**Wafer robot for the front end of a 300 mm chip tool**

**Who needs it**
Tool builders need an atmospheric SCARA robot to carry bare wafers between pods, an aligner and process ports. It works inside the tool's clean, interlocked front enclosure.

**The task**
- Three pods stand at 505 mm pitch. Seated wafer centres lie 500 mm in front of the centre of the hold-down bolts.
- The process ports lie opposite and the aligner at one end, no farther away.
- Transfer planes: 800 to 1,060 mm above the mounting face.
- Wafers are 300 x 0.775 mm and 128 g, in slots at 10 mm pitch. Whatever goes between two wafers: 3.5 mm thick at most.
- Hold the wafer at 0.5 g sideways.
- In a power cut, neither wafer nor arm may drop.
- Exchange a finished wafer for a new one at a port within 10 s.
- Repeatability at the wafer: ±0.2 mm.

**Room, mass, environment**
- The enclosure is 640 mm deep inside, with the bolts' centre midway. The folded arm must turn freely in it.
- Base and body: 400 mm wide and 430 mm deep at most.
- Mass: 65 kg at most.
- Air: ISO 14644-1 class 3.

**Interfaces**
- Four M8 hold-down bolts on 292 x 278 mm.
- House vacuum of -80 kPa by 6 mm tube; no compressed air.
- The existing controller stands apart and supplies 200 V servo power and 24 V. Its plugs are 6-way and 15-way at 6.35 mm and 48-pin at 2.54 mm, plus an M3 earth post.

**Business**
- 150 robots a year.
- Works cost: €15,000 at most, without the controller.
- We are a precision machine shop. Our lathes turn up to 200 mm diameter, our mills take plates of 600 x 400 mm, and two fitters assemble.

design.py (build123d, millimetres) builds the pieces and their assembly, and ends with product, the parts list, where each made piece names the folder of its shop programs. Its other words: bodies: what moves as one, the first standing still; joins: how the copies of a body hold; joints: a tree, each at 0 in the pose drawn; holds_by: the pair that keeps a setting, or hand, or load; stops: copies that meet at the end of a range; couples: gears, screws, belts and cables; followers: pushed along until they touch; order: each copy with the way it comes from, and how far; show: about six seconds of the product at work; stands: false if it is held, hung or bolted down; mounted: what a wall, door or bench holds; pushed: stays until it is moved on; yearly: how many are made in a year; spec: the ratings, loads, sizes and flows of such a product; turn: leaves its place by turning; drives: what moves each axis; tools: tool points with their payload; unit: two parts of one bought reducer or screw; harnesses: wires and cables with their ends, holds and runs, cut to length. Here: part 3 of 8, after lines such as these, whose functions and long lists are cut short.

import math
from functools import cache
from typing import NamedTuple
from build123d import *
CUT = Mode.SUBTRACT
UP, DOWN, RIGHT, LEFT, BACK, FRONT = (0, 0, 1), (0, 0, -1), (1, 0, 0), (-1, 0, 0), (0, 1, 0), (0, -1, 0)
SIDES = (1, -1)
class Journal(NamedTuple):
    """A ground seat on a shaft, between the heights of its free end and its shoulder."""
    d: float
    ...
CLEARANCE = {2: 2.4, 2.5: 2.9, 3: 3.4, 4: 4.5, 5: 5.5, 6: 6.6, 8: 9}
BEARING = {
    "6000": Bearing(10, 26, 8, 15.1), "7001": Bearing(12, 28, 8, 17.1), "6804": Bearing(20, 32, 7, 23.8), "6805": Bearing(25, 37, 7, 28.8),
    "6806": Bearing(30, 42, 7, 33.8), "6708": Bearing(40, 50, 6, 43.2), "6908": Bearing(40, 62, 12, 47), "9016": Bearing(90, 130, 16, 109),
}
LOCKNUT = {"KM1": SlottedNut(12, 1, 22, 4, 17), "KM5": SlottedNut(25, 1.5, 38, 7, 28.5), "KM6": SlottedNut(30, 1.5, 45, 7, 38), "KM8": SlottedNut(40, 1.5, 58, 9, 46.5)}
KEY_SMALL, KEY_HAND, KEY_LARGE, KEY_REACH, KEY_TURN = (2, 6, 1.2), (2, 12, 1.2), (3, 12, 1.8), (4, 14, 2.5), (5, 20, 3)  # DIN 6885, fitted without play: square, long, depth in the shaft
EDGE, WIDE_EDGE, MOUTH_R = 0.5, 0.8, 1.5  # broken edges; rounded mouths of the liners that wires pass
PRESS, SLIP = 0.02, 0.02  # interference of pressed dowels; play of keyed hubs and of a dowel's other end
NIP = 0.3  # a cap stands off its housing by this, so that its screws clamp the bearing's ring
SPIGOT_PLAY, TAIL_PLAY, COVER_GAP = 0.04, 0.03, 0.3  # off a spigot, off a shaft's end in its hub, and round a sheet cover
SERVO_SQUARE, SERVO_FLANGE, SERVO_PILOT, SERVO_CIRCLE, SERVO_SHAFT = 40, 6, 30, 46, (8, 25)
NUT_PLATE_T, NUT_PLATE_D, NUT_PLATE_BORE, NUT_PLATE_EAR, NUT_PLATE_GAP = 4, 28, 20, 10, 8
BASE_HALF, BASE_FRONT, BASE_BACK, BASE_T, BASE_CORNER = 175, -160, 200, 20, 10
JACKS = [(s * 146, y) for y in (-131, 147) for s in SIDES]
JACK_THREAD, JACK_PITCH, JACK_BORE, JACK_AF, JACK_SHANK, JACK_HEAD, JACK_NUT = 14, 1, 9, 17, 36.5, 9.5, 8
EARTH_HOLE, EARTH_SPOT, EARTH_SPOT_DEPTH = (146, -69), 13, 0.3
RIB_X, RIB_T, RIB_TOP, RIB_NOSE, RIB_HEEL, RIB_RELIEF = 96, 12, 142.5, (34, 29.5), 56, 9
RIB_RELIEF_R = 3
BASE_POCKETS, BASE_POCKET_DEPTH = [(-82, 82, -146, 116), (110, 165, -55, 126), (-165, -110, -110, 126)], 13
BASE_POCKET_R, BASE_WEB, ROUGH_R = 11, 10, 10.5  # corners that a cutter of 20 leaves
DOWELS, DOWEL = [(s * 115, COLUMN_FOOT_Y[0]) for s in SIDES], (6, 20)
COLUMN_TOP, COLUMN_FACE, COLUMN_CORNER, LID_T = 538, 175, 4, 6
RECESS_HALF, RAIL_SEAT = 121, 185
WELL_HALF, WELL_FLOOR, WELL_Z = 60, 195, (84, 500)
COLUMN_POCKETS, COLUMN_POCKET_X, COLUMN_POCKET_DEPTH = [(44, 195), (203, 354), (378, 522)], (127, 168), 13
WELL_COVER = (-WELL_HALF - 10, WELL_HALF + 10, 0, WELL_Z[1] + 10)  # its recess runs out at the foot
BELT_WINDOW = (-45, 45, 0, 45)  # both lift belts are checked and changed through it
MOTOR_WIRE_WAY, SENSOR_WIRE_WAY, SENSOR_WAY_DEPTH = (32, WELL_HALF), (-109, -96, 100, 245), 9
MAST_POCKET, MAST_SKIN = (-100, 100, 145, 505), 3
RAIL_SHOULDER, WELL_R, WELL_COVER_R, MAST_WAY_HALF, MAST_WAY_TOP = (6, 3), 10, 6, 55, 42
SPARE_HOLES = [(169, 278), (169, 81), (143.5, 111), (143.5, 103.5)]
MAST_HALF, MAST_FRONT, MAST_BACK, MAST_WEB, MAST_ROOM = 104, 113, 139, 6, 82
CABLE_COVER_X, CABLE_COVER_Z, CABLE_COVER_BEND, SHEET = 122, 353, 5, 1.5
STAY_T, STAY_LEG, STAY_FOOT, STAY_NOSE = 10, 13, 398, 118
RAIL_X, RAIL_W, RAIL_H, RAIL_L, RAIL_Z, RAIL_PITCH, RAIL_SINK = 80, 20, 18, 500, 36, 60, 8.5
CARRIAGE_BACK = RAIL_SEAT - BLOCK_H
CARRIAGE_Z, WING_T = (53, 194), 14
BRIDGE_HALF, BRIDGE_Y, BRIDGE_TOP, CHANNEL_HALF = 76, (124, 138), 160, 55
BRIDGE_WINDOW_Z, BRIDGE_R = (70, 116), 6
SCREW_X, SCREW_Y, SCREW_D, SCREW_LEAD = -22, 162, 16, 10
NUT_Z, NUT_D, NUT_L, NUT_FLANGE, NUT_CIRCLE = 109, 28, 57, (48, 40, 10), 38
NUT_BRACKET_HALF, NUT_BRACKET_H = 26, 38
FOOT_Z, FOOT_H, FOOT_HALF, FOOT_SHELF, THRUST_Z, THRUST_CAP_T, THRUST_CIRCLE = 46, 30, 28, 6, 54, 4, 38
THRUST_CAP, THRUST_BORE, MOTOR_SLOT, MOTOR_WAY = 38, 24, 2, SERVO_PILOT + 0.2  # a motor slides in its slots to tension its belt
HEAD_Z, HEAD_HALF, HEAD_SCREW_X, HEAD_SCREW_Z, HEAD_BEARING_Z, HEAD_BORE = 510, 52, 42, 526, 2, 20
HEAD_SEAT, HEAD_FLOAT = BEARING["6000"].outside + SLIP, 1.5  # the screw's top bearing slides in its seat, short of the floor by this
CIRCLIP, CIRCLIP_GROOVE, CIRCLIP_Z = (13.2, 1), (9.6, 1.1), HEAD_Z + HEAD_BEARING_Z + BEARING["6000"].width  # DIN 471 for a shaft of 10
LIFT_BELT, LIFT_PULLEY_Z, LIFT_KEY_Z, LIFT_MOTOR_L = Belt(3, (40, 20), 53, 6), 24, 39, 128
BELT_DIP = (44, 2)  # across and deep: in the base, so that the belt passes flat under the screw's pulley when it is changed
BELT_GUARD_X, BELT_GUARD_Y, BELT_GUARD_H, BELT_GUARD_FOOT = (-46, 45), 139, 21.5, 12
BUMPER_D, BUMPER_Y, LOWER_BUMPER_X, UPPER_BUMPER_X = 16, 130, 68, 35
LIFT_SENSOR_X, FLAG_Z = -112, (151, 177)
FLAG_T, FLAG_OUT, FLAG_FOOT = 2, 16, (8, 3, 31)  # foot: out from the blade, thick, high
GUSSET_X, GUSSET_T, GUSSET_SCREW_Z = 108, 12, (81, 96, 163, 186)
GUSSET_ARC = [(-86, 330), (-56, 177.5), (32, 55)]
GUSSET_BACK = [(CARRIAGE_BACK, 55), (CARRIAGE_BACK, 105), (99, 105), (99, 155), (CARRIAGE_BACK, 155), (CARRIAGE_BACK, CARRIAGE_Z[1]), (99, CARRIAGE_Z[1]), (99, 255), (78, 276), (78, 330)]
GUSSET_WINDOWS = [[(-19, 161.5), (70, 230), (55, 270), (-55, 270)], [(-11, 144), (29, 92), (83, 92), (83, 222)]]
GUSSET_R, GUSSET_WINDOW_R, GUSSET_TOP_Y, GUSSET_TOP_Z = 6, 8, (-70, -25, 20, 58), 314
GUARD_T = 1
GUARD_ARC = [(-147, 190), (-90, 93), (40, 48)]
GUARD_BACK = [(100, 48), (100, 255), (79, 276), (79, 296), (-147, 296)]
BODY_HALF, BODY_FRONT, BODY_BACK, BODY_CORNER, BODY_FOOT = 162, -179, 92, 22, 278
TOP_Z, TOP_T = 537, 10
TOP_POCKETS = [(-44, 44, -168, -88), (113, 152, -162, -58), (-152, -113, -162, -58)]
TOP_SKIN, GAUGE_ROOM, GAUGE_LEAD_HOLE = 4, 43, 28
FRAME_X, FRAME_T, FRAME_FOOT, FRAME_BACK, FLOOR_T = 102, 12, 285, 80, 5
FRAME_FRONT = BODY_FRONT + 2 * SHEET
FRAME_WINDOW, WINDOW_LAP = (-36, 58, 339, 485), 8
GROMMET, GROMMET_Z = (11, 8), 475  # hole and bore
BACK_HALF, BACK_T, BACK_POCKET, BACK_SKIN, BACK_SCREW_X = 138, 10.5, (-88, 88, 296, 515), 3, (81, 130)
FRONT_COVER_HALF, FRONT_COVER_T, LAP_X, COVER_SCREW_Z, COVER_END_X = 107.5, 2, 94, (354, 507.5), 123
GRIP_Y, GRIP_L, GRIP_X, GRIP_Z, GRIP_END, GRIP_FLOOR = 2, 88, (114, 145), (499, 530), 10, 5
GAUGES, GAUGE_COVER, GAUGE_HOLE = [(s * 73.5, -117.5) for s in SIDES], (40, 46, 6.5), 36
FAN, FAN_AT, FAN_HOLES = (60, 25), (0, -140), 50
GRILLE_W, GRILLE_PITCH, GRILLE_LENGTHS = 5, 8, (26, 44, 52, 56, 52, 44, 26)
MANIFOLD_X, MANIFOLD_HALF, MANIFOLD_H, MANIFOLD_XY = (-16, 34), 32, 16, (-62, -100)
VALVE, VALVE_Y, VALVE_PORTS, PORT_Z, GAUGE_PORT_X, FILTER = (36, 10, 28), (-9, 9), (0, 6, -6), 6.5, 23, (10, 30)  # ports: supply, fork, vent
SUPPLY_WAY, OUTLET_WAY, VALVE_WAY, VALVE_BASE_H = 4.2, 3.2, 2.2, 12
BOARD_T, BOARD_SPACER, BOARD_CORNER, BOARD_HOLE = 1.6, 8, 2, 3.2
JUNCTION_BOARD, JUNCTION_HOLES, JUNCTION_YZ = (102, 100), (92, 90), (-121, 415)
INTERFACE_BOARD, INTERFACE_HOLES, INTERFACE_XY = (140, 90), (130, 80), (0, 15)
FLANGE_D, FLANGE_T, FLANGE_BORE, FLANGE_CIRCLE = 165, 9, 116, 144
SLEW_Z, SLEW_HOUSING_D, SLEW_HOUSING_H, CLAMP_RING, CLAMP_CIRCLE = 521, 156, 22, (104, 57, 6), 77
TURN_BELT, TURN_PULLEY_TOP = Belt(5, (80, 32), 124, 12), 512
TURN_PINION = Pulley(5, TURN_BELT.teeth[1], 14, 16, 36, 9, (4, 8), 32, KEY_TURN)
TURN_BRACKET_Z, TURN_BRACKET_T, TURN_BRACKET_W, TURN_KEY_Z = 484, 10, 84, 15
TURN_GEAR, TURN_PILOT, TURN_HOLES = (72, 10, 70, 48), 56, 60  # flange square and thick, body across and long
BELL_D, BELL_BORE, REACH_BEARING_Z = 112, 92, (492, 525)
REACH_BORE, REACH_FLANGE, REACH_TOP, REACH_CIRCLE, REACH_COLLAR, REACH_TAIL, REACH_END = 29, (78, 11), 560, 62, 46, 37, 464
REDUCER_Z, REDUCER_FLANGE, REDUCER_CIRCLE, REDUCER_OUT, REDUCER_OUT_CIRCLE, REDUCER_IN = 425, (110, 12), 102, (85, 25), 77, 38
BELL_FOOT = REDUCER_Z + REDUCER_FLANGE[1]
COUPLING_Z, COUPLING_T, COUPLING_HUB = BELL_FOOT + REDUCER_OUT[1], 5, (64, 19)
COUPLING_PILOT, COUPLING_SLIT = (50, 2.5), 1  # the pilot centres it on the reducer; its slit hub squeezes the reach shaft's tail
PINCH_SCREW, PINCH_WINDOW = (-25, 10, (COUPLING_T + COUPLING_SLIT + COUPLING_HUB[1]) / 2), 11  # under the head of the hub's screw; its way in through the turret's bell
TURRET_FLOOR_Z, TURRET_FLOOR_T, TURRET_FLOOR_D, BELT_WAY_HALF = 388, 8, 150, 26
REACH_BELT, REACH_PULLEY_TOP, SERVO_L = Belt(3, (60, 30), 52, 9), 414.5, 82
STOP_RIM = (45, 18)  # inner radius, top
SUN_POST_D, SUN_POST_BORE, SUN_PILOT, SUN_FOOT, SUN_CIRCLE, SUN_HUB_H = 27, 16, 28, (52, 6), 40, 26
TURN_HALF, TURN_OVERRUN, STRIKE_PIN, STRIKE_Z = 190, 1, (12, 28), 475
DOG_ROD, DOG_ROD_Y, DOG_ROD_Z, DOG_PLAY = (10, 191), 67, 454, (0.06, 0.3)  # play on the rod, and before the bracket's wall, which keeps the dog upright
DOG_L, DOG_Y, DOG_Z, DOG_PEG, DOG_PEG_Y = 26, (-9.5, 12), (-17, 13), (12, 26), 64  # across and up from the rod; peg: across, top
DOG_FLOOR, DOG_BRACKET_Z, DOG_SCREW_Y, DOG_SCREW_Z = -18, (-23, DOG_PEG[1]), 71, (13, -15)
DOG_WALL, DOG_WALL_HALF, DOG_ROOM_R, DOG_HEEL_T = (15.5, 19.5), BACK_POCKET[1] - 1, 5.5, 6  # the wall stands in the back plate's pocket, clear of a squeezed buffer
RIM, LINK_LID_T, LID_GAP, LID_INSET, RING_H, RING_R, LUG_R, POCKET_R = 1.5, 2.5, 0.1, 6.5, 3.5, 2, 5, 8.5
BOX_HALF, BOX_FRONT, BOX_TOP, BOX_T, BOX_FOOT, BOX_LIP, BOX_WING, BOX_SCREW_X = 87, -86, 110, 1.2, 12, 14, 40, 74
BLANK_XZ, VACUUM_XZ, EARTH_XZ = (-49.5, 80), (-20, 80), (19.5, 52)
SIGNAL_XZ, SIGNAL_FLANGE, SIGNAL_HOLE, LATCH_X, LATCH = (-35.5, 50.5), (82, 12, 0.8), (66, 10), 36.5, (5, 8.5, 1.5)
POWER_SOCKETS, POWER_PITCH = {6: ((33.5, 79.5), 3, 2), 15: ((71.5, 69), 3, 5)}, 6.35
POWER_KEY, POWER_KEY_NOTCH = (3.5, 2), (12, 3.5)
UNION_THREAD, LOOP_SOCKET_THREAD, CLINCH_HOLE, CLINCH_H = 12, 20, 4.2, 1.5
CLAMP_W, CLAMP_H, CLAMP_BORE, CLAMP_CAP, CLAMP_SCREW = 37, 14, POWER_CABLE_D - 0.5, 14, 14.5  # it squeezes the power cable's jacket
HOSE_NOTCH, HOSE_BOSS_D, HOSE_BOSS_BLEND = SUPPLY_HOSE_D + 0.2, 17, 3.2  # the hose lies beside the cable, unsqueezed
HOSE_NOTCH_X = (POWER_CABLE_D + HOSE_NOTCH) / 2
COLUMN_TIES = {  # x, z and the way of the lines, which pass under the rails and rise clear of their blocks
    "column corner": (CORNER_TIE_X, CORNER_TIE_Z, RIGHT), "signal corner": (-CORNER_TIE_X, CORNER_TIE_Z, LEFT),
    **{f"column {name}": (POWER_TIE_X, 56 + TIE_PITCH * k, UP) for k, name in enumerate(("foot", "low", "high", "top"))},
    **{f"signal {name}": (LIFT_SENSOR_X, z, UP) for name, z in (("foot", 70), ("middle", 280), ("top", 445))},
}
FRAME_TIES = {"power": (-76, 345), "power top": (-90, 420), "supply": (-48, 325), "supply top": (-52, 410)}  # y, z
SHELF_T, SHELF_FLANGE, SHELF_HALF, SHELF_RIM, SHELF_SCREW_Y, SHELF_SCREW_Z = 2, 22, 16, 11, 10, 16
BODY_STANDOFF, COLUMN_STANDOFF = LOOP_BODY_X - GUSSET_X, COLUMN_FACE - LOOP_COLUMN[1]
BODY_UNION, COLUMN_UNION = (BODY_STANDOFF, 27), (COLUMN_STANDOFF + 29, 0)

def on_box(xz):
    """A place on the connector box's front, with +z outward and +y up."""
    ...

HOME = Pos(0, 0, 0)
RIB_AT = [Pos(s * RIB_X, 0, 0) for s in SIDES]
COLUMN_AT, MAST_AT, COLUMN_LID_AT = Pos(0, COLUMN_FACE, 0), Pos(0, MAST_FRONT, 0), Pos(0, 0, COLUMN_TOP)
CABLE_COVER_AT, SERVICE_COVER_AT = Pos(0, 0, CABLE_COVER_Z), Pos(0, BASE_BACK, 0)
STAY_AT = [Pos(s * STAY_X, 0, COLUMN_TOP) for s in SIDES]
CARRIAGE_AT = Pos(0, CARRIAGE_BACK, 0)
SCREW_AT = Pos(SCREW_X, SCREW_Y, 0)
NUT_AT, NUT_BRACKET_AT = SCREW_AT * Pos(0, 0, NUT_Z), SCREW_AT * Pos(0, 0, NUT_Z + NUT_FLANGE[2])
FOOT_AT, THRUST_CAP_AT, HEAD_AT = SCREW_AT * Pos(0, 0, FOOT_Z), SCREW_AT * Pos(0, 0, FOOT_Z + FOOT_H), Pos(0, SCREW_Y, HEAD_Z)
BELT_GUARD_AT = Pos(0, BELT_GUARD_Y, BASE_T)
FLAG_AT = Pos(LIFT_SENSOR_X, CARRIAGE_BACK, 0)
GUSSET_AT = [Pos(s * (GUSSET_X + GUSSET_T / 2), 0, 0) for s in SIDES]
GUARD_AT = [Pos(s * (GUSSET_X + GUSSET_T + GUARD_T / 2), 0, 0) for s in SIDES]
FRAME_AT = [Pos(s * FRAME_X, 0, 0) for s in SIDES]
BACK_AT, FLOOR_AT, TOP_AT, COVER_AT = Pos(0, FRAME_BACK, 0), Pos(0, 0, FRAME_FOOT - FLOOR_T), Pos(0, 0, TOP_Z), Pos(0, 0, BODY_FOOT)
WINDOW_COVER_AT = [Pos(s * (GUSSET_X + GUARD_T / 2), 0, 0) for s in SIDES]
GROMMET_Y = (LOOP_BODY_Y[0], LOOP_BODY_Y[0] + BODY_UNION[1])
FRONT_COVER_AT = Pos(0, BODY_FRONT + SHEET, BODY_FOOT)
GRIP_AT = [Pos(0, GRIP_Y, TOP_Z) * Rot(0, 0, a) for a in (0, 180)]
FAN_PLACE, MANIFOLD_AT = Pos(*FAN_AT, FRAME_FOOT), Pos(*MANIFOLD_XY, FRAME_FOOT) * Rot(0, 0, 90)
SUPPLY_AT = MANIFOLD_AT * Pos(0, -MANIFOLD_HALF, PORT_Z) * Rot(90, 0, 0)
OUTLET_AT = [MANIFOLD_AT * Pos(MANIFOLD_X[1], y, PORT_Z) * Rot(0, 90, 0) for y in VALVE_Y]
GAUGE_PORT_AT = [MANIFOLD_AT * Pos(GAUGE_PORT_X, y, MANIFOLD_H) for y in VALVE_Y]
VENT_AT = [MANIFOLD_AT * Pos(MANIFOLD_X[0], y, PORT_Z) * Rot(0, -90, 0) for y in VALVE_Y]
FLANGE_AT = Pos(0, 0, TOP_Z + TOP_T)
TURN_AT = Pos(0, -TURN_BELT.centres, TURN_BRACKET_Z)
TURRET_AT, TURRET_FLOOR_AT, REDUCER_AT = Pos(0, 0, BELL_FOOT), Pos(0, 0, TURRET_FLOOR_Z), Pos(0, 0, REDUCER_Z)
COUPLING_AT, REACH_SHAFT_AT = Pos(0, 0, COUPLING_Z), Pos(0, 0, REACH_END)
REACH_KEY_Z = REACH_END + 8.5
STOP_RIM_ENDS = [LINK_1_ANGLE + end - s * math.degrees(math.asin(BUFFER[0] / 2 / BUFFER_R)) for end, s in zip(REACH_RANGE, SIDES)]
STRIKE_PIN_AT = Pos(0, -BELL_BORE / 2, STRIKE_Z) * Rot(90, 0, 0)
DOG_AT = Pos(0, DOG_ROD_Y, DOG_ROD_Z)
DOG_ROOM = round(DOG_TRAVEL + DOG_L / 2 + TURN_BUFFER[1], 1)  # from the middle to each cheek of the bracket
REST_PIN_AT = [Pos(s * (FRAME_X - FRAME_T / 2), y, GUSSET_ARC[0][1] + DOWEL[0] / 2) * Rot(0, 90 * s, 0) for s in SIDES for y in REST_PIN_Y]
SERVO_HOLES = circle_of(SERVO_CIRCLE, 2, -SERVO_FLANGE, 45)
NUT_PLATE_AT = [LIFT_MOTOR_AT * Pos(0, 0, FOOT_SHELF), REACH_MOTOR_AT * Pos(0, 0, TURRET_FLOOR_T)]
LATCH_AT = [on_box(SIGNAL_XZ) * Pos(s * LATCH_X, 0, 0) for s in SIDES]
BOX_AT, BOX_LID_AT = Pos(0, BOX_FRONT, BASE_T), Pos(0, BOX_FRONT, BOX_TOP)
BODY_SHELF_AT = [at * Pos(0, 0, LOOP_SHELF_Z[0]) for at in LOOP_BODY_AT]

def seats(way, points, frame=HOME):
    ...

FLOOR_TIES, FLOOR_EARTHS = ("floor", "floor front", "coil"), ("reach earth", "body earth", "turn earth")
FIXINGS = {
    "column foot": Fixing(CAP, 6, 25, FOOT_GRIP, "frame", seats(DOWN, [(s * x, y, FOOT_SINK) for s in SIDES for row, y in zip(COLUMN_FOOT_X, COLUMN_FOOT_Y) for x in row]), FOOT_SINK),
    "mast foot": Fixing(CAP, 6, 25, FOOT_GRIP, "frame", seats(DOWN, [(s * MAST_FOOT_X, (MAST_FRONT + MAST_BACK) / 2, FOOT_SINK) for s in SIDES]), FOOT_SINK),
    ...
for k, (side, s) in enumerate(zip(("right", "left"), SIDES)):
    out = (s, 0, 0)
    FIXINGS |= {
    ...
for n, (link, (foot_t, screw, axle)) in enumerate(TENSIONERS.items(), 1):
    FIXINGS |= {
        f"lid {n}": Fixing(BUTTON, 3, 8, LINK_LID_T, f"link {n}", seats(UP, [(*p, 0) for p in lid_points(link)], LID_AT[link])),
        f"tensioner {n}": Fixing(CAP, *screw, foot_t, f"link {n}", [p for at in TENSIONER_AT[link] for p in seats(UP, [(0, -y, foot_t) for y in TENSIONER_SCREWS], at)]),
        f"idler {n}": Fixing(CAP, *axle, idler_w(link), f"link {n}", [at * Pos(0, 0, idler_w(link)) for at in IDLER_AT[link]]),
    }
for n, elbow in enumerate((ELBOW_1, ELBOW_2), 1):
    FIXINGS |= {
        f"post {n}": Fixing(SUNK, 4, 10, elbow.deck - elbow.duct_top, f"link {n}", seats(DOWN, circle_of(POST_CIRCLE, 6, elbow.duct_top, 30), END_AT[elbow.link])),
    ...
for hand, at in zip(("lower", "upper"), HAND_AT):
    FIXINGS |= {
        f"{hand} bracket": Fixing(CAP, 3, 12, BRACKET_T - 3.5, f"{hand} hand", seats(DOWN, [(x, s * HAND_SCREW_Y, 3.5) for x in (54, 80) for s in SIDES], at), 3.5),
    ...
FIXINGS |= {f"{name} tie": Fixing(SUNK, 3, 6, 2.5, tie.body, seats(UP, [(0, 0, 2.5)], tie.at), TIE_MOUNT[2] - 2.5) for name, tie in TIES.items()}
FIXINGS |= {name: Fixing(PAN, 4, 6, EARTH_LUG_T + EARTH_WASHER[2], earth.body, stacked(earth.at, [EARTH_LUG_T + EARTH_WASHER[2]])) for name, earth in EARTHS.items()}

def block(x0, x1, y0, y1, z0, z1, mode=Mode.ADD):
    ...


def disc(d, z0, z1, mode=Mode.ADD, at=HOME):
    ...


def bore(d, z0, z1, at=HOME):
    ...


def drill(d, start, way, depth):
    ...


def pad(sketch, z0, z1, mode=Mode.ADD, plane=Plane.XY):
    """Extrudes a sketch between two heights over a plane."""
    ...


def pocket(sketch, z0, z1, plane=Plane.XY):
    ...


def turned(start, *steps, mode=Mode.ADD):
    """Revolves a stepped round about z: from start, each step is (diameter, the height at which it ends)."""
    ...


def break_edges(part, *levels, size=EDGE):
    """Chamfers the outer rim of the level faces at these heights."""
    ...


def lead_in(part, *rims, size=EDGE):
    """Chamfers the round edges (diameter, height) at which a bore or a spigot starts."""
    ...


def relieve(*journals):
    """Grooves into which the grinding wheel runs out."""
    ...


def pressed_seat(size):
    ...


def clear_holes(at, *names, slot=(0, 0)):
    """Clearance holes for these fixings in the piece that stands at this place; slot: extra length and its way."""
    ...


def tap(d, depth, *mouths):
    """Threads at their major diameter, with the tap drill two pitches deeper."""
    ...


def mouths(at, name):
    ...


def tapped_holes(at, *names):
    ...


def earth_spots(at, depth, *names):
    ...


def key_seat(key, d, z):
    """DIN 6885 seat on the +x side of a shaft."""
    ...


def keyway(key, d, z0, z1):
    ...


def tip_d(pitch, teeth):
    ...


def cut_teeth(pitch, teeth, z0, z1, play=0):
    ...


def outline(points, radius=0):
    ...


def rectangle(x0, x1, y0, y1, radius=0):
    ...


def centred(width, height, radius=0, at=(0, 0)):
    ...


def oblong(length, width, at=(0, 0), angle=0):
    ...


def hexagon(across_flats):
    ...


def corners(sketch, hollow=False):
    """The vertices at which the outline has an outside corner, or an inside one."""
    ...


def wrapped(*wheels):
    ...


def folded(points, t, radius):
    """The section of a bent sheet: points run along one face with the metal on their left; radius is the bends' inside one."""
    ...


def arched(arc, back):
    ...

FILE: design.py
# Base and column


def make_base_plate():
    with BuildPart() as part:
        with BuildSketch() as plan:
            add(rectangle(-BASE_HALF, BASE_HALF, BASE_FRONT, BASE_BACK))
            fillet(plan.vertices().group_by(Axis.Y)[0], BASE_CORNER)
            fillet(plan.vertices().group_by(Axis.Y)[-1], COLUMN_CORNER)
        extrude(amount=BASE_T)
        break_edges(part, 0, BASE_T)
        with BuildSketch():
            for room in BASE_POCKETS:
                add(rectangle(*room, BASE_POCKET_R))
            for seat in FIXINGS["box foot"].seats + FIXINGS["interface board"].seats:  # a web under each row of threads
                add(centred(2 * RIB_X, BASE_WEB, at=(0, seat.position.Y)), mode=CUT)
            offset(amount=-ROUGH_R)
            offset(amount=ROUGH_R)
        extrude(amount=BASE_POCKET_DEPTH, dir=UP, mode=CUT)
        with Locations(*JACKS):
            Hole(JACK_THREAD / 2)  # M14 x 1
        bore(EARTH_SPOT, BASE_T - EARTH_SPOT_DEPTH, BASE_T, Pos(EARTH_HOLE))
        tap(5, 12, Pos(*EARTH_HOLE, BASE_T))
        bore(BELT_DIP[0], BASE_T - BELT_DIP[1], BASE_T, SCREW_AT)
        for xy in DOWELS:
            bore(DOWEL[0] - PRESS, 0, BASE_T, Pos(xy))
        clear_holes(HOME, "column foot", "mast foot", "rib foot")
        tapped_holes(HOME, "box foot", "interface board", "base tie", "signal base tie", "belt guard")
        earth_spots(HOME, BASE_T - BASE_POCKET_DEPTH, "base earth", "box earth")
        tap(4, 9, *[Pos(s * LOWER_BUMPER_X, BUMPER_Y, BASE_T) for s in SIDES])
    return part.part


def chamfered_hexagon(across_flats, z0, z1):
    r, drop = across_flats / 2, across_flats * 0.06
    with BuildPart() as part:
        pad(hexagon(across_flats), z0, z1)
        revolve(Plane.XZ.location * outline([(0, z0), (0.96 * r, z0), (1.17 * r, z0 + drop), (1.17 * r, z1 - drop), (0.96 * r, z1), (0, z1)]), Axis.Z, mode=Mode.INTERSECT)
    return part.part


@cache
def make_jack_screw():
    """Hollow levelling screw; the tool's M8 hold-down bolt passes through it."""
    with BuildPart() as part:
        disc(JACK_THREAD, 0, JACK_SHANK)
        break_edges(part, 0, size=WIDE_EDGE)
        add(chamfered_hexagon(JACK_AF, JACK_SHANK, JACK_SHANK + JACK_HEAD))
        with Locations((0, 0, JACK_SHANK + JACK_HEAD)):
            CounterSinkHole(JACK_BORE / 2, JACK_BORE / 2 + 0.75, counter_sink_angle=90)
    return part.part


@cache
def make_jack_nut():
    with BuildPart() as part:
        add(chamfered_hexagon(JACK_AF, 0, JACK_NUT))
        Hole(JACK_THREAD / 2)
    return part.part


@cache
def make_rib():
    with BuildPart() as part:
        with BuildSketch(Plane.YZ) as side:
            add(outline([(BASE_FRONT, BASE_T), (MAST_FRONT, BASE_T), (MAST_FRONT, RIB_TOP), (BASE_FRONT + RIB_NOSE[0], RIB_TOP), (BASE_FRONT, RIB_TOP - RIB_NOSE[1])]))
            add(rectangle(RIB_HEEL, MAST_FRONT, BASE_T, BASE_T + RIB_RELIEF), mode=CUT)
            fillet(corners(side, hollow=True), RIB_RELIEF_R)
        extrude(amount=RIB_T / 2, both=True)
        chamfer(part.edges().filter_by(Axis.X, reverse=True), EDGE)
        tapped_holes(RIB_AT[0], "rib foot", "rib end")
    return part.part


def make_column():
    """The rear plate that carries both rails."""
    thick, seat, well = (y - COLUMN_FACE for y in (BASE_BACK, RAIL_SEAT, WELL_FLOOR))
    with BuildPart() as part:
        block(-BASE_HALF, BASE_HALF, 0, thick, BASE_T, COLUMN_TOP)
        fillet(part.edges().filter_by(Axis.Z).group_by(Axis.Y)[-1], COLUMN_CORNER)
        block(-RECESS_HALF, RECESS_HALF, 0, seat, BASE_T, COLUMN_TOP, CUT)
        for s in SIDES:  # rail shoulders
            block(s * (RAIL_X - RAIL_W / 2 - RAIL_SHOULDER[0]), s * (RAIL_X - RAIL_W / 2), seat - RAIL_SHOULDER[1], seat, BASE_T, COLUMN_TOP)
        pocket(rectangle(-WELL_HALF, WELL_HALF, *WELL_Z, WELL_R), -thick, -seat, Plane.XZ)  # service opening to screw and motor
        pocket(rectangle(*WELL_COVER, WELL_COVER_R), -thick, SHEET - thick, Plane.XZ)
        pocket(rectangle(*BELT_WINDOW, WELL_COVER_R), -thick, -seat, Plane.XZ)
        for s in SIDES:
            for span in COLUMN_POCKETS:
                pocket(rectangle(*sorted(s * x for x in COLUMN_POCKET_X), *span, ROUGH_R), -thick, COLUMN_POCKET_DEPTH - thick, Plane.XZ)
        block(*MOTOR_WIRE_WAY, seat, well, BASE_T, WELL_Z[0] + WELL_R, CUT)
        pocket(rectangle(*SENSOR_WIRE_WAY, 5.5), -seat - SENSOR_WAY_DEPTH, -seat, Plane.XZ)  # the signal wires pass behind the two lower sensors
        for x, y in DOWELS:
            bore(DOWEL[0] + SLIP, BASE_T, BASE_T + DOWEL[1] / 2 + 2, Pos(x, y - COLUMN_FACE))
        tap(4, 8, *seats(FRONT, [(x, 0, z) for x, z in SPARE_HOLES]))
        clear_holes(COLUMN_AT, "head back")
        tapped_holes(COLUMN_AT, "column foot", "rail", "foot block", "lift sensor", "stay", "column lid", "right column clamp", "left column clamp", "column shelf", "service cover")
        tapped_holes(COLUMN_AT, *[f"{name} tie" for name in COLUMN_TIES])
    return part.part


def make_service_cover():
    x0, x1, _, top = WELL_COVER
    with BuildPart() as part:
        with BuildSketch(Plane.XZ) as face:
            add(rectangle(x0 + COVER_GAP, x1 - COVER_GAP, BASE_T + COVER_GAP, top - COVER_GAP))
            fillet(face.vertices().group_by(Axis.Y)[-1], WELL_COVER_R)
        extrude(amount=SHEET, dir=FRONT)
        clear_holes(SERVICE_COVER_AT, "service cover")
    return part.part


def make_mast():
    """The channel that closes the lift in front and takes the ribs."""
    deep = MAST_BACK - MAST_FRONT
    with BuildPart() as part:
        block(-MAST_HALF, MAST_HALF, 0, deep, BASE_T, COLUMN_TOP)
        fillet(part.edges().filter_by(Axis.Z).group_by(Axis.Y)[0], 2)
        block(-MAST_ROOM, MAST_ROOM, MAST_WEB, deep, BASE_T, COLUMN_TOP, CUT)
        pocket(rectangle(*MAST_POCKET, ROUGH_R), -deep, -MAST_SKIN, Plane.XZ)
        pocket(rectangle(-MAST_WAY_HALF, MAST_WAY_HALF, 0, MAST_WAY_TOP, 6), -MAST_WEB, 0, Plane.XZ)  # wires to the connector box
        clear_holes(MAST_AT, "rib end", "head front")
        tapped_holes(MAST_AT, "mast foot", "column lid", "box lid")
    return part.part


def make_column_lid():
    with BuildPart() as part:
        pad(rectangle(-BASE_HALF, BASE_HALF, MAST_FRONT, BASE_BACK, COLUMN_CORNER), 0, LID_T)
        break_edges(part, 0, LID_T)
        clear_holes(COLUMN_LID_AT, "column lid")
    return part.part


@cache
def make_cover_stay():
    with BuildPart() as part:
        inner, foot = COLUMN_FACE - STAY_LEG, STAY_FOOT - COLUMN_TOP
        pad(outline([(STAY_NOSE, 0), (STAY_NOSE, -STAY_LEG), (inner, -STAY_LEG), (inner, foot), (COLUMN_FACE, foot), (COLUMN_FACE, 0)]), -STAY_T / 2, STAY_T / 2, plane=Plane.YZ)
        fillet(part.edges().filter_by(Axis.X).sort_by_distance((0, inner, -STAY_LEG))[0], 6)
        clear_holes(STAY_AT[0], "stay")
        tapped_holes(STAY_AT[0], "column lid")
        tap(3, STAY_T, *mouths(STAY_AT[0], "right cable cover"))
    return part.part


@cache
def make_right_cable_cover():
    with BuildPart() as part:
        section = folded([(CABLE_COVER_X, MAST_FRONT), (BASE_HALF, MAST_FRONT), (BASE_HALF, COLUMN_FACE - 0.5)], SHEET, CABLE_COVER_BEND - SHEET)
        pad(section, 0, COLUMN_TOP - CABLE_COVER_Z - COVER_GAP)
        clear_holes(CABLE_COVER_AT, "right cable cover")
    return part.part


def make_left_cable_cover():
    with BuildPart() as part:
        mirror(make_right_cable_cover(), Plane.YZ)
    return part.part


# Connector box


def power_socket_size(ways):
    _, columns, rows = POWER_SOCKETS[ways]
    return round(columns * POWER_PITCH + 1.2, 1), round(rows * POWER_PITCH + 1.2, 1)


def make_box_front():
    high = BOX_TOP - BASE_T - 2 * BOX_T
    with BuildPart() as part:
        pad(folded([(-BOX_HALF, BOX_WING), (-BOX_HALF, 0), (BOX_HALF, 0), (BOX_HALF, BOX_WING)], BOX_T, BOX_T), 4, high)
        pad(folded([(-BOX_FOOT, 0), (BOX_T, 0), (BOX_T, 4)], BOX_T, BOX_T), 2 * BOX_T - BOX_HALF, BOX_HALF - 2 * BOX_T, plane=Plane.YZ)
        face = Plane(BOX_AT.inverse() * on_box((0, 0)))
        for xz, d in ((BLANK_XZ, UNION_THREAD), (VACUUM_XZ, UNION_THREAD + 0.3), (EARTH_XZ, CLINCH_HOLE)):
            bore(d, -BOX_T, 0, face.location * Pos(xz))
        pocket(centred(*SIGNAL_HOLE, 0.5, SIGNAL_XZ), -BOX_T, 0, face)
        for at in LATCH_AT:
            bore(CLEARANCE[2.5], -BOX_T, 0, BOX_AT.inverse() * at)
        for ways, ((x, z), _, _) in POWER_SOCKETS.items():
            wide, tall = power_socket_size(ways)
            pocket(centred(wide + 0.2, tall + 0.2, 0.5, (x, z)), -BOX_T, 0, face)
            pocket(centred(POWER_KEY_NOTCH[0], 2 * POWER_KEY_NOTCH[1], 0.5, (x, z + tall / 2)), -BOX_T, 0, face)
        clear_holes(BOX_AT, "box foot")
    return part.part


def make_box_lid():
    deep, half = MAST_FRONT - BOX_FRONT, BOX_HALF + 1
    with BuildPart() as part:
        pad(folded([(0, -BOX_LIP), (0, -BOX_T), (deep, -BOX_T), (deep, BOX_LIP - 1)], BOX_T, BOX_T), -half, half, plane=Plane.YZ)
        tips = part.edges().filter_by(Axis.Y).group_by(Axis.Z)
        chamfer(tips[0] + tips[-1], 3)
        clear_holes(BOX_LID_AT, "box lid")
    return part.part


def board(size, holes):
    with BuildPart() as part:
        pad(centred(*size, BOARD_CORNER), 0, BOARD_T)
        with GridLocations(*holes, 2, 2):
            Hole(BOARD_HOLE / 2)
    return part.part


def make_interface_board():
    return board(INTERFACE_BOARD, INTERFACE_HOLES)


def make_junction_board():
    return board(JUNCTION_BOARD, JUNCTION_HOLES)

# Lift


def make_foot_block():
    back, front, motor = RAIL_SEAT - SCREW_Y, BRIDGE_Y[1] + 2 - SCREW_Y, LIFT_BELT.centres
    with BuildPart() as part:
        block(-FOOT_HALF, FOOT_HALF, front, back, 0, FOOT_H)
        block(FOOT_HALF, motor + SERVO_SQUARE / 2 + MOTOR_SLOT, front, back, 0, FOOT_SHELF)
        turned(0, (THRUST_BORE, THRUST_Z - FOOT_Z), (BEARING["7001"].outside, FOOT_H), mode=CUT)
        lead_in(part, (BEARING["7001"].outside, FOOT_H))
        pocket(oblong(MOTOR_WAY + MOTOR_SLOT, MOTOR_WAY, (motor, 0)), 0, FOOT_SHELF)
        clear_holes(FOOT_AT, "foot block")
        clear_holes(FOOT_AT, "lift motor", slot=(MOTOR_SLOT, RIGHT))
        tapped_holes(FOOT_AT, "thrust cap")
    return part.part


@cache
def make_motor_nut_plate():
    """Takes both screws of a motor behind their slots, so that one key tensions the belt from the motor's side."""
    with BuildPart() as part:
        for x, y, _ in SERVO_HOLES:
            pad(wrapped((0, 0, NUT_PLATE_D / 2), (x, y, NUT_PLATE_EAR / 2)), 0, NUT_PLATE_T)
        Hole(NUT_PLATE_BORE / 2)
        block(0, NUT_PLATE_D, -NUT_PLATE_GAP / 2, NUT_PLATE_GAP / 2, 0, NUT_PLATE_T, CUT)  # way to the pinion's set screw
        tapped_holes(NUT_PLATE_AT[1], "reach motor")
    return part.part


def make_thrust_cap():
    spigot = THRUST_Z + 2 * BEARING["7001"].width - FOOT_Z - FOOT_H
    with BuildPart() as part:
        pad(centred(THRUST_CAP, THRUST_CAP, 5), NIP, THRUST_CAP_T)
        disc(BEARING["7001"].outside - 0.1, spigot, NIP)
        break_edges(part, spigot)
        turned(spigot, (THRUST_BORE - 1, 0), (SCREW_D + 1, THRUST_CAP_T), mode=CUT)
        clear_holes(THRUST_CAP_AT, "thrust cap")
    return part.part


def make_head_block():
    with BuildPart() as part:
        block(-HEAD_HALF, HEAD_HALF, MAST_FRONT + MAST_WEB - SCREW_Y, RAIL_SEAT - SCREW_Y, 0, COLUMN_TOP - HEAD_Z - 1)
        bore(HEAD_SEAT, 0, CIRCLIP_Z + HEAD_FLOAT - HEAD_Z, Pos(SCREW_X, 0))
        lead_in(part, (HEAD_SEAT, 0))
        bore(HEAD_BORE, 0, COLUMN_TOP - HEAD_Z, Pos(SCREW_X, 0))
        tapped_holes(HEAD_AT, "head back", "head front")
        tap(4, 9, *seats(DOWN, [(s * UPPER_BUMPER_X, BUMPER_Y - SCREW_Y, 0) for s in SIDES]))
    return part.part


def make_nut_bracket():
    with BuildPart() as part:
        block(-NUT_BRACKET_HALF, NUT_BRACKET_HALF, BRIDGE_Y[1] - SCREW_Y, NUT_FLANGE[1] / 2, 0, NUT_BRACKET_H)
        Hole(NUT_D / 2 + 0.1)
        lead_in(part, (NUT_D + 0.2, 0))
        tapped_holes(NUT_BRACKET_AT, "ball nut", "nut bracket")
    return part.part


def make_carriage():
    front, floor = (y - CARRIAGE_BACK for y in BRIDGE_Y)
    with BuildPart() as part:
        block(-GUSSET_X, GUSSET_X, -WING_T, 0, *CARRIAGE_Z)
        block(-BRIDGE_HALF, BRIDGE_HALF, front, 0, *CARRIAGE_Z)
        block(-CHANNEL_HALF, CHANNEL_HALF, floor, 0, *CARRIAGE_Z, CUT)
        pocket(rectangle(-CHANNEL_HALF, CHANNEL_HALF, BRIDGE_TOP, CARRIAGE_Z[1] + 2 * BRIDGE_R, BRIDGE_R), 0, -front, Plane.XZ)
        pocket(rectangle(-CHANNEL_HALF, CHANNEL_HALF, *BRIDGE_WINDOW_Z, BRIDGE_R), 0, -front, Plane.XZ)
        clear_holes(CARRIAGE_AT, "block", "nut bracket")
        tapped_holes(CARRIAGE_AT, "right gusset arm", "left gusset arm")
    return part.part


def make_sensor_flag():
    with BuildPart() as part:
        block(-FLAG_FOOT[0], FLAG_T / 2, 0, FLAG_FOOT[1], FLAG_Z[0], FLAG_Z[0] + FLAG_FOOT[2])
        block(-FLAG_T / 2, FLAG_T / 2, FLAG_FOOT[1], FLAG_OUT, *FLAG_Z)
        clear_holes(FLAG_AT, "flag")
    return part.part


def make_belt_guard():
    """Closes the lift belts off under the foot block."""
    (left, right), deep, t = BELT_GUARD_X, RAIL_SEAT - BELT_GUARD_Y - 1, GUARD_T
    with BuildPart() as part:
        pad(folded([(left, deep), (left, 0), (right, 0), (right, deep)], t, t), 4, BELT_GUARD_H)
        pad(folded([(-BELT_GUARD_FOOT, 0), (t, 0), (t, 4)], t, t), left + 2 * t, right - 2 * t, plane=Plane.YZ)
        clear_holes(BELT_GUARD_AT, "belt guard")
    return part.part


@cache
def make_right_gusset():
    with BuildPart() as part:
        with BuildSketch(Plane.YZ) as side:
            add(arched(GUSSET_ARC, GUSSET_BACK))
            fillet(corners(side, hollow=True), GUSSET_R)
            for window in GUSSET_WINDOWS:
                add(outline(window, GUSSET_WINDOW_R), mode=CUT)
        extrude(amount=GUSSET_T / 2, both=True)
        clear_holes(GUSSET_AT[0], "right gusset arm", "right gusset top")
        tap(4, GUSSET_T, *mouths(GUSSET_AT[0], "right guard"))
    return part.part


def make_left_gusset():
    with BuildPart() as part:
        mirror(make_right_gusset(), Plane.YZ)
        tapped_holes(GUSSET_AT[1], "flag")
    return part.part


@cache
def make_cable_guard():
    """Polished sheet that keeps the hanging cable off the gusset."""
    with BuildPart() as part:
        with BuildSketch(Plane.YZ) as side:
            add(arched(GUARD_ARC, GUARD_BACK))
            fillet(corners(side), 5)
        extrude(amount=GUARD_T / 2, both=True)
        clear_holes(GUARD_AT[0], "right guard")
    return part.part


# Body


@cache
def make_side_frame():
    with BuildPart() as part:
        with BuildSketch(Plane.YZ):
            add(rectangle(FRAME_FRONT, FRAME_BACK, FRAME_FOOT, TOP_Z))
            add(rectangle(*FRAME_WINDOW, 10), mode=CUT)
            with Locations(*[(y, GROMMET_Z) for y in GROMMET_Y]):
                Circle(GROMMET[0] / 2, mode=CUT)
        extrude(amount=FRAME_T / 2, both=True)
        for at in REST_PIN_AT[:2]:
            bore(DOWEL[0] - PRESS, 0, FRAME_T, FRAME_AT[0].inverse() * at)
        clear_holes(FRAME_AT[0], "right grip", "right dog bracket")
        clear_holes(FRAME_AT[0], "right turn bracket", slot=(4, BACK))
        tapped_holes(FRAME_AT[0], "back plate", "floor", "top plate", "front cover")
        for name in ("right gusset top", "right body clamp", "right body shelf", "right window", *[f"{tie} tie" for tie in FRAME_TIES]):
            tap(FIXINGS[name].d, FRAME_T, *mouths(FRAME_AT[0], name))
        for name in ("left body clamp", "left body shelf", "junction board"):
            tap(FIXINGS[name].d, FRAME_T, *mouths(FRAME_AT[1], name))
    return part.part


@cache
def make_window_cover():
    """Shuts a side frame's service window, so that no hand reaches the drives and the fan draws its air through the arm's joints."""
    with BuildPart() as part:
        pad(rectangle(*[v + way * WINDOW_LAP for v, way in zip(FRAME_WINDOW, (-1, 1, -1, 1))], 3), -GUARD_T / 2, GUARD_T / 2, plane=Plane.YZ)
        clear_holes(WINDOW_COVER_AT[0], "right window")
    return part.part


def make_back_plate():
    with BuildPart() as part:
        block(-BACK_HALF, BACK_HALF, 0, BACK_T, BODY_FOOT, TOP_Z)
        pocket(rectangle(*BACK_POCKET, 10), BACK_SKIN - BACK_T, 0, Plane.XZ)
        clear_holes(BACK_AT, "back plate")
        tapped_holes(BACK_AT, "top plate rear")
        tap(4, BACK_T, *mouths(BACK_AT, "side cover"))
    return part.part


def make_body_floor():
    with BuildPart() as part:
        pad(rectangle(0.5 - GUSSET_X, GUSSET_X - 0.5, FRAME_FRONT + 0.5, FRAME_BACK - 0.5, 2), 0, FLOOR_T)
        for row, length in enumerate(GRILLE_LENGTHS, -(len(GRILLE_LENGTHS) // 2)):  # exhaust grille
            pocket(oblong(length, GRILLE_W, (FAN_AT[0], FAN_AT[1] + row * GRILLE_PITCH)), 0, FLOOR_T)
        clear_holes(FLOOR_AT, "floor")
        for name in ("fan", "manifold", *[f"{tie} tie" for tie in FLOOR_TIES]):
            tap(FIXINGS[name].d, FLOOR_T, *mouths(FLOOR_AT, name))
        earth_spots(FLOOR_AT, FLOOR_T, *FLOOR_EARTHS, "arm earth")
    return part.part


def make_top_plate():
    with BuildPart() as part:
        pad(rectangle(-BODY_HALF, BODY_HALF, BODY_FRONT, BODY_BACK, BODY_CORNER), 0, TOP_T)
        break_edges(part, 0, TOP_T)
        Hole(BEARING["9016"].outside / 2)
        for s in SIDES:
            pocket(centred(GRIP_X[1] - GRIP_X[0], GRIP_L, 5, (s * sum(GRIP_X) / 2, GRIP_Y)), 0, TOP_T)
        for xy in GAUGES:
            pocket(centred(GAUGE_HOLE, GAUGE_HOLE, 3, xy), 0, TOP_T)
            pocket(centred(GAUGE_ROOM, GAUGE_ROOM, 4, xy), 0, TOP_T - TOP_SKIN)
        for room in TOP_POCKETS:
            pocket(rectangle(*room, POCKET_R), 0, TOP_T - TOP_SKIN)
        clear_holes(TOP_AT, "top plate", "top plate rear", "slew housing", "flange")
    return part.part


@cache
def make_grip_pocket():
    """Closes the hand hold, which runs in from the side and out at the top, off from the inside of the body."""
    low, high, outer = GRIP_Z[0] - TOP_Z, GRIP_Z[1] - TOP_Z, BODY_HALF - SHEET - 0.2
    with BuildPart() as part:
        block(GUSSET_X, outer, -GRIP_L / 2 - GRIP_END, GRIP_L / 2 + GRIP_END, low - GRIP_FLOOR, 0)
        pocket(rectangle(*GRIP_X, -GRIP_L / 2, GRIP_L / 2, 5), low, 0)
        pocket(rectangle(-GRIP_L / 2, GRIP_L / 2, low, high, 3), GRIP_X[1] - 5, outer, Plane.YZ)
        tapped_holes(GRIP_AT[0], "right grip")
    return part.part


@cache
def make_right_cover():
    front = BODY_FRONT + SHEET
    with BuildPart() as part:
        pad(folded([(LAP_X, front), (BODY_HALF, front), (BODY_HALF, BODY_BACK), (COVER_END_X, BODY_BACK)], SHEET, BODY_CORNER - SHEET), 0, TOP_Z - BODY_FOOT - COVER_GAP)
        pocket(rectangle(GRIP_Y - GRIP_L / 2, GRIP_Y + GRIP_L / 2, *(z - BODY_FOOT for z in GRIP_Z), 1.5), BODY_HALF - SHEET, BODY_HALF, Plane.YZ)
        clear_holes(COVER_AT, "front cover", "side cover")
    return part.part


def make_left_cover():
    with BuildPart() as part:
        mirror(make_right_cover(), Plane.YZ)
    return part.part


def make_front_cover():
    """Laps over both side covers; its two screw lands are thinned."""
    high = TOP_Z - BODY_FOOT - COVER_GAP
    with BuildPart() as part:
        block(-FRONT_COVER_HALF, FRONT_COVER_HALF, -FRONT_COVER_T, 0, 0, high)
        for s in SIDES:
            block(s * LAP_X, s * FRONT_COVER_HALF, -FRONT_COVER_T, -SHEET, 0, high, CUT)
        clear_holes(FRONT_COVER_AT, "front cover")
    return part.part


def make_manifold():
    """One supply gallery feeds both valves; each valve's outlet runs past the port of its vacuum sensor to its filter, and its third port to a breather."""
    with BuildPart() as part:
        block(*MANIFOLD_X, -MANIFOLD_HALF, MANIFOLD_HALF, 0, MANIFOLD_H)
        drill(SUPPLY_WAY, (0, -MANIFOLD_HALF, PORT_Z), BACK, MANIFOLD_HALF + VALVE_Y[1] + 4)
        tap(5, 6, *[MANIFOLD_AT.inverse() * at for at in (SUPPLY_AT, *OUTLET_AT, *GAUGE_PORT_AT, *VENT_AT)])
        for y in VALVE_Y:
            drill(OUTLET_WAY, (MANIFOLD_X[1], y, PORT_Z), LEFT, MANIFOLD_X[1] - VALVE_PORTS[1] + 1.5)
            drill(OUTLET_WAY, (MANIFOLD_X[0], y, PORT_Z), RIGHT, VALVE_PORTS[2] - MANIFOLD_X[0] + 1.5)
            for x in (*VALVE_PORTS, GAUGE_PORT_X):
                drill(VALVE_WAY, (x, y, MANIFOLD_H), DOWN, MANIFOLD_H - PORT_Z)
        clear_holes(MANIFOLD_AT, "manifold")
        tapped_holes(MANIFOLD_AT, "valve")
    return part.part


def saddle(standoff):
    """The fixed half of a cable clamp, from the split to its mounting face."""
    with BuildPart() as part:
        block(-standoff, 0, -CLAMP_W / 2, CLAMP_W / 2, -CLAMP_H / 2, CLAMP_H / 2)
        Hole(CLAMP_BORE / 2)
        for s in SIDES:
            drill(CLEARANCE[3], (0, s * CLAMP_SCREW, 0), LEFT, standoff)
    return part.part


@cache
def make_body_saddle():
    return saddle(BODY_STANDOFF)


@cache
def make_column_saddle():
    return saddle(COLUMN_STANDOFF)


@cache
def make_cable_clamp():
    with BuildPart() as part:
        with BuildSketch(Plane.XY.offset(-CLAMP_H / 2)) as plan:
            add(rectangle(0, CLAMP_CAP, -CLAMP_W / 2, CLAMP_W / 2))
            with Locations((HOSE_NOTCH_X, 0)):
                Circle(HOSE_BOSS_D / 2)
            fillet(corners(plan, hollow=True), HOSE_BOSS_BLEND)
            Circle(CLAMP_BORE / 2, mode=CUT)
            SlotCenterToCenter(2 * HOSE_NOTCH_X, HOSE_NOTCH, mode=CUT)
        extrude(amount=CLAMP_H, dir=UP)
        for s in SIDES:
            drill(CLEARANCE[3], (0, s * CLAMP_SCREW, 0), RIGHT, CLAMP_CAP)
    return part.part


def socket_shelf(standoff, union):
    with BuildPart() as part:
        reach = max(standoff + SHELF_HALF, union[0] + SHELF_RIM)
        pad(folded([(0, SHELF_FLANGE), (0, 0), (reach, 0)], SHELF_T, SHELF_T), -max(SHELF_HALF, union[1] + SHELF_RIM), SHELF_HALF, plane=Plane.XZ)
        bore(LOOP_SOCKET_THREAD + 0.3, 0, SHELF_T, Pos(standoff, 0))
        bore(UNION_THREAD + 0.3, 0, SHELF_T, Pos(union))
        clear_holes(BODY_SHELF_AT[0], "right body shelf")
    return part.part


@cache
def make_body_shelf():
    return socket_shelf(BODY_STANDOFF, BODY_UNION)


@cache
def make_column_shelf():
    return socket_shelf(COLUMN_STANDOFF, COLUMN_UNION)


# Shoulder and turret


def make_shoulder_flange():
    """Its spigot presses the crossed roller bearing's outer ring into the housing."""
    with BuildPart() as part:
        turned(-TOP_T, (BEARING["9016"].outside - 0.1, NIP), (FLANGE_D, FLANGE_T))
        break_edges(part, -TOP_T, FLANGE_T, size=WIDE_EDGE)
        Hole(FLANGE_BORE / 2)
        clear_holes(FLANGE_AT, "flange")
    return part.part


def make_slew_housing():
    with BuildPart() as part:
        disc(SLEW_HOUSING_D, -SLEW_HOUSING_H, 0)
        break_edges(part, -SLEW_HOUSING_H, 0)
        turned(-SLEW_HOUSING_H, (FLANGE_BORE, SLEW_Z - TOP_Z), (BEARING["9016"].outside, 0), mode=CUT)
        lead_in(part, (BEARING["9016"].outside, 0))
        tapped_holes(TOP_AT, "slew housing", "flange")
    return part.part


def make_turn_bracket():
    """Slides between the side frames to tension the turn belt."""
    with BuildPart() as part:
        pad(centred(2 * FRAME_X - FRAME_T, TURN_BRACKET_W), 0, TURN_BRACKET_T)
        Hole(TURN_PILOT / 2)
        with Locations(*[(x, y + TURN_BELT.centres) for x, y in GAUGES]):
            Hole(GAUGE_LEAD_HOLE / 2)  # the vacuum sensors' tubes and leads
        lead_in(part, (TURN_PILOT, 0))
        tapped_holes(TURN_AT, "turn actuator", "right turn bracket", "left turn bracket", "left gauge tie", "right gauge tie")
    return part.part


def make_turret():
    """Carries the turn pulley's teeth outside, the reach shaft's bearings inside and the reducer under its bell."""
    seat, width = pressed_seat("6908"), BEARING["6908"].width
    low, high, teeth_top, shoulder, top = (z - BELL_FOOT for z in (*REACH_BEARING_Z, TURN_PULLEY_TOP, SLEW_Z, TOP_Z))
    teeth_foot, wheel = teeth_top - TURN_PINION.width, (TURN_BELT.pitch, TURN_BELT.teeth[0])
    with BuildPart() as part:
        turned(0, (BELL_D, teeth_foot), (tip_d(*wheel), teeth_top), (CLAMP_RING[0], shoulder), (BEARING["9016"].bore, top))
        break_edges(part, 0, top)
        turned(0, (BELL_BORE, low), (seat, low + width), (CLAMP_RING[1], high), (seat, top), mode=CUT)
        lead_in(part, (BELL_BORE, 0), (seat, low), (seat, top))
        bore(STRIKE_PIN[0] - PRESS, -1, STRIKE_PIN[1], TURRET_AT.inverse() * STRIKE_PIN_AT)
        bore(PINCH_WINDOW, 0, BELL_D / 2, TURRET_AT.inverse() * FIXINGS["coupling hub"].seats[0])
        tapped_holes(TURRET_AT, "clamp ring", "turret floor")
        cut_teeth(*wheel, teeth_foot, teeth_top)
    return part.part


def make_dog_bracket():
    """Stands between the side frames, which take the blow and shut the rod in."""
    half = FRAME_X - FRAME_T / 2
    with BuildPart() as part:
        block(-half, half, *DOG_Y, *DOG_BRACKET_Z)
        block(-DOG_WALL_HALF, DOG_WALL_HALF, DOG_Y[1], DOG_WALL[1], *DOG_BRACKET_Z)
        pocket(rectangle(-DOG_ROOM, DOG_ROOM, DOG_FLOOR, DOG_BRACKET_Z[1] + 2 * DOG_ROOM_R, DOG_ROOM_R), -DOG_WALL[0], -DOG_Y[0], Plane.XZ)
        drill(DOG_ROD[0] + SLIP, (-half, 0, 0), RIGHT, 2 * half)
        tapped_holes(DOG_AT, "right dog bracket", "left dog bracket")
    return part.part


def make_turn_dog():
    """Its heel takes the pin's slanting push to the bracket's wall at the pin's own height, so that it can't cock. Bore, back and peg run in clean-room grease."""
    back = DOG_WALL[0] - DOG_PLAY[1]
    with BuildPart() as part:
        block(-DOG_L / 2, DOG_L / 2, DOG_Y[0], back, *DOG_Z)
        block(-DOG_L / 2, DOG_L / 2, back - DOG_HEEL_T, back, DOG_Z[1], DOG_PEG[1])
        disc(DOG_PEG[0], DOG_Z[1], DOG_PEG[1], at=Pos(0, DOG_PEG_Y - DOG_ROD_Y))
        drill(DOG_ROD[0] + DOG_PLAY[0], (-DOG_L / 2, 0, 0), RIGHT, DOG_L)
    return part.part


def make_clamp_ring():
    """Clamps the slew bearing's inner ring; the two ends of its rim stop the reach."""
    first, last = STOP_RIM_ENDS
    with BuildPart() as part:
        disc(CLAMP_RING[0], 0, CLAMP_RING[2])
        revolve(Rot(0, 0, last) * Plane.XZ.location * rectangle(STOP_RIM[0], CLAMP_RING[0] / 2, CLAMP_RING[2], STOP_RIM[1]), Axis.Z, 360 + first - last)
        turned(0, (BEARING["9016"].bore + 1, NIP), CLAMP_RING[1:], mode=CUT)
        clear_holes(TOP_AT, "clamp ring")
    return part.part


def make_turret_floor():
    high = REDUCER_Z - TURRET_FLOOR_Z
    with BuildPart() as part:
        turned(0, (TURRET_FLOOR_D, TURRET_FLOOR_T), (BELL_D, high))
        turned(0, (SUN_PILOT, TURRET_FLOOR_T), (BELL_BORE, high), mode=CUT)
        lead_in(part, (SUN_PILOT, 0), (BELL_BORE, high))
        block(0, BELL_D, -BELT_WAY_HALF, BELT_WAY_HALF, TURRET_FLOOR_T, high, CUT)  # way for the belt
        pocket(oblong(MOTOR_WAY + MOTOR_SLOT, MOTOR_WAY, (REACH_BELT.centres, 0)), 0, TURRET_FLOOR_T)
        clear_holes(TURRET_FLOOR_AT, "turret floor")
        clear_holes(TURRET_FLOOR_AT, "reach motor", slot=(MOTOR_SLOT, RIGHT))
        tapped_holes(TURRET_FLOOR_AT, "sun post")
        tap(FIXINGS["turret tie"].d, TURRET_FLOOR_T, *mouths(TURRET_FLOOR_AT, "turret tie"))
    return part.part


REACH_THREAD = (REACH_BEARING_Z[0] - LOCKNUT["KM8"].high - 1 - REACH_END, REACH_BEARING_Z[0] + 1 - REACH_END)
REACH_JOURNALS = (Journal(REACH_TAIL - SLIP, EDGE, REACH_THREAD[0]), Journal(BEARING["6908"].bore, REACH_THREAD[1], TOP_Z - REACH_END))


def make_reach_shaft():
    (tail, seat), top = REACH_JOURNALS, REACH_TOP - REACH_END
    with BuildPart() as part:
        turned(0, (tail.d, tail.shoulder), (seat.d, seat.shoulder), (REACH_COLLAR, top - REACH_FLANGE[1]), (REACH_FLANGE[0] - SPIGOT_PLAY, top))
        break_edges(part, 0, top)
        lead_in(part, (seat.d, tail.shoulder), size=WIDE_EDGE)
        relieve(tail, seat)
        Hole(REACH_BORE / 2)
        key_seat(KEY_REACH, REACH_TAIL, REACH_KEY_Z - REACH_END)
        tapped_holes(REACH_SHAFT_AT, "link 1")
    return part.part


def unslit_coupling():
    hub_d, top = COUPLING_HUB
    with BuildPart() as part:
        turned(-COUPLING_PILOT[1], (COUPLING_PILOT[0] - SLIP, 0), (REDUCER_OUT[0], COUPLING_T), COUPLING_HUB)
        break_edges(part, -COUPLING_PILOT[1], top)
        Hole(REACH_TAIL / 2)
        lead_in(part, (REACH_TAIL, top))
        keyway(KEY_REACH, REACH_TAIL, -COUPLING_PILOT[1], top)
        clear_holes(COUPLING_AT, "coupling", "coupling hub")
        tap(FIXINGS["coupling hub"].d, hub_d / 2, *mouths(COUPLING_AT, "coupling hub"))
    return part.part
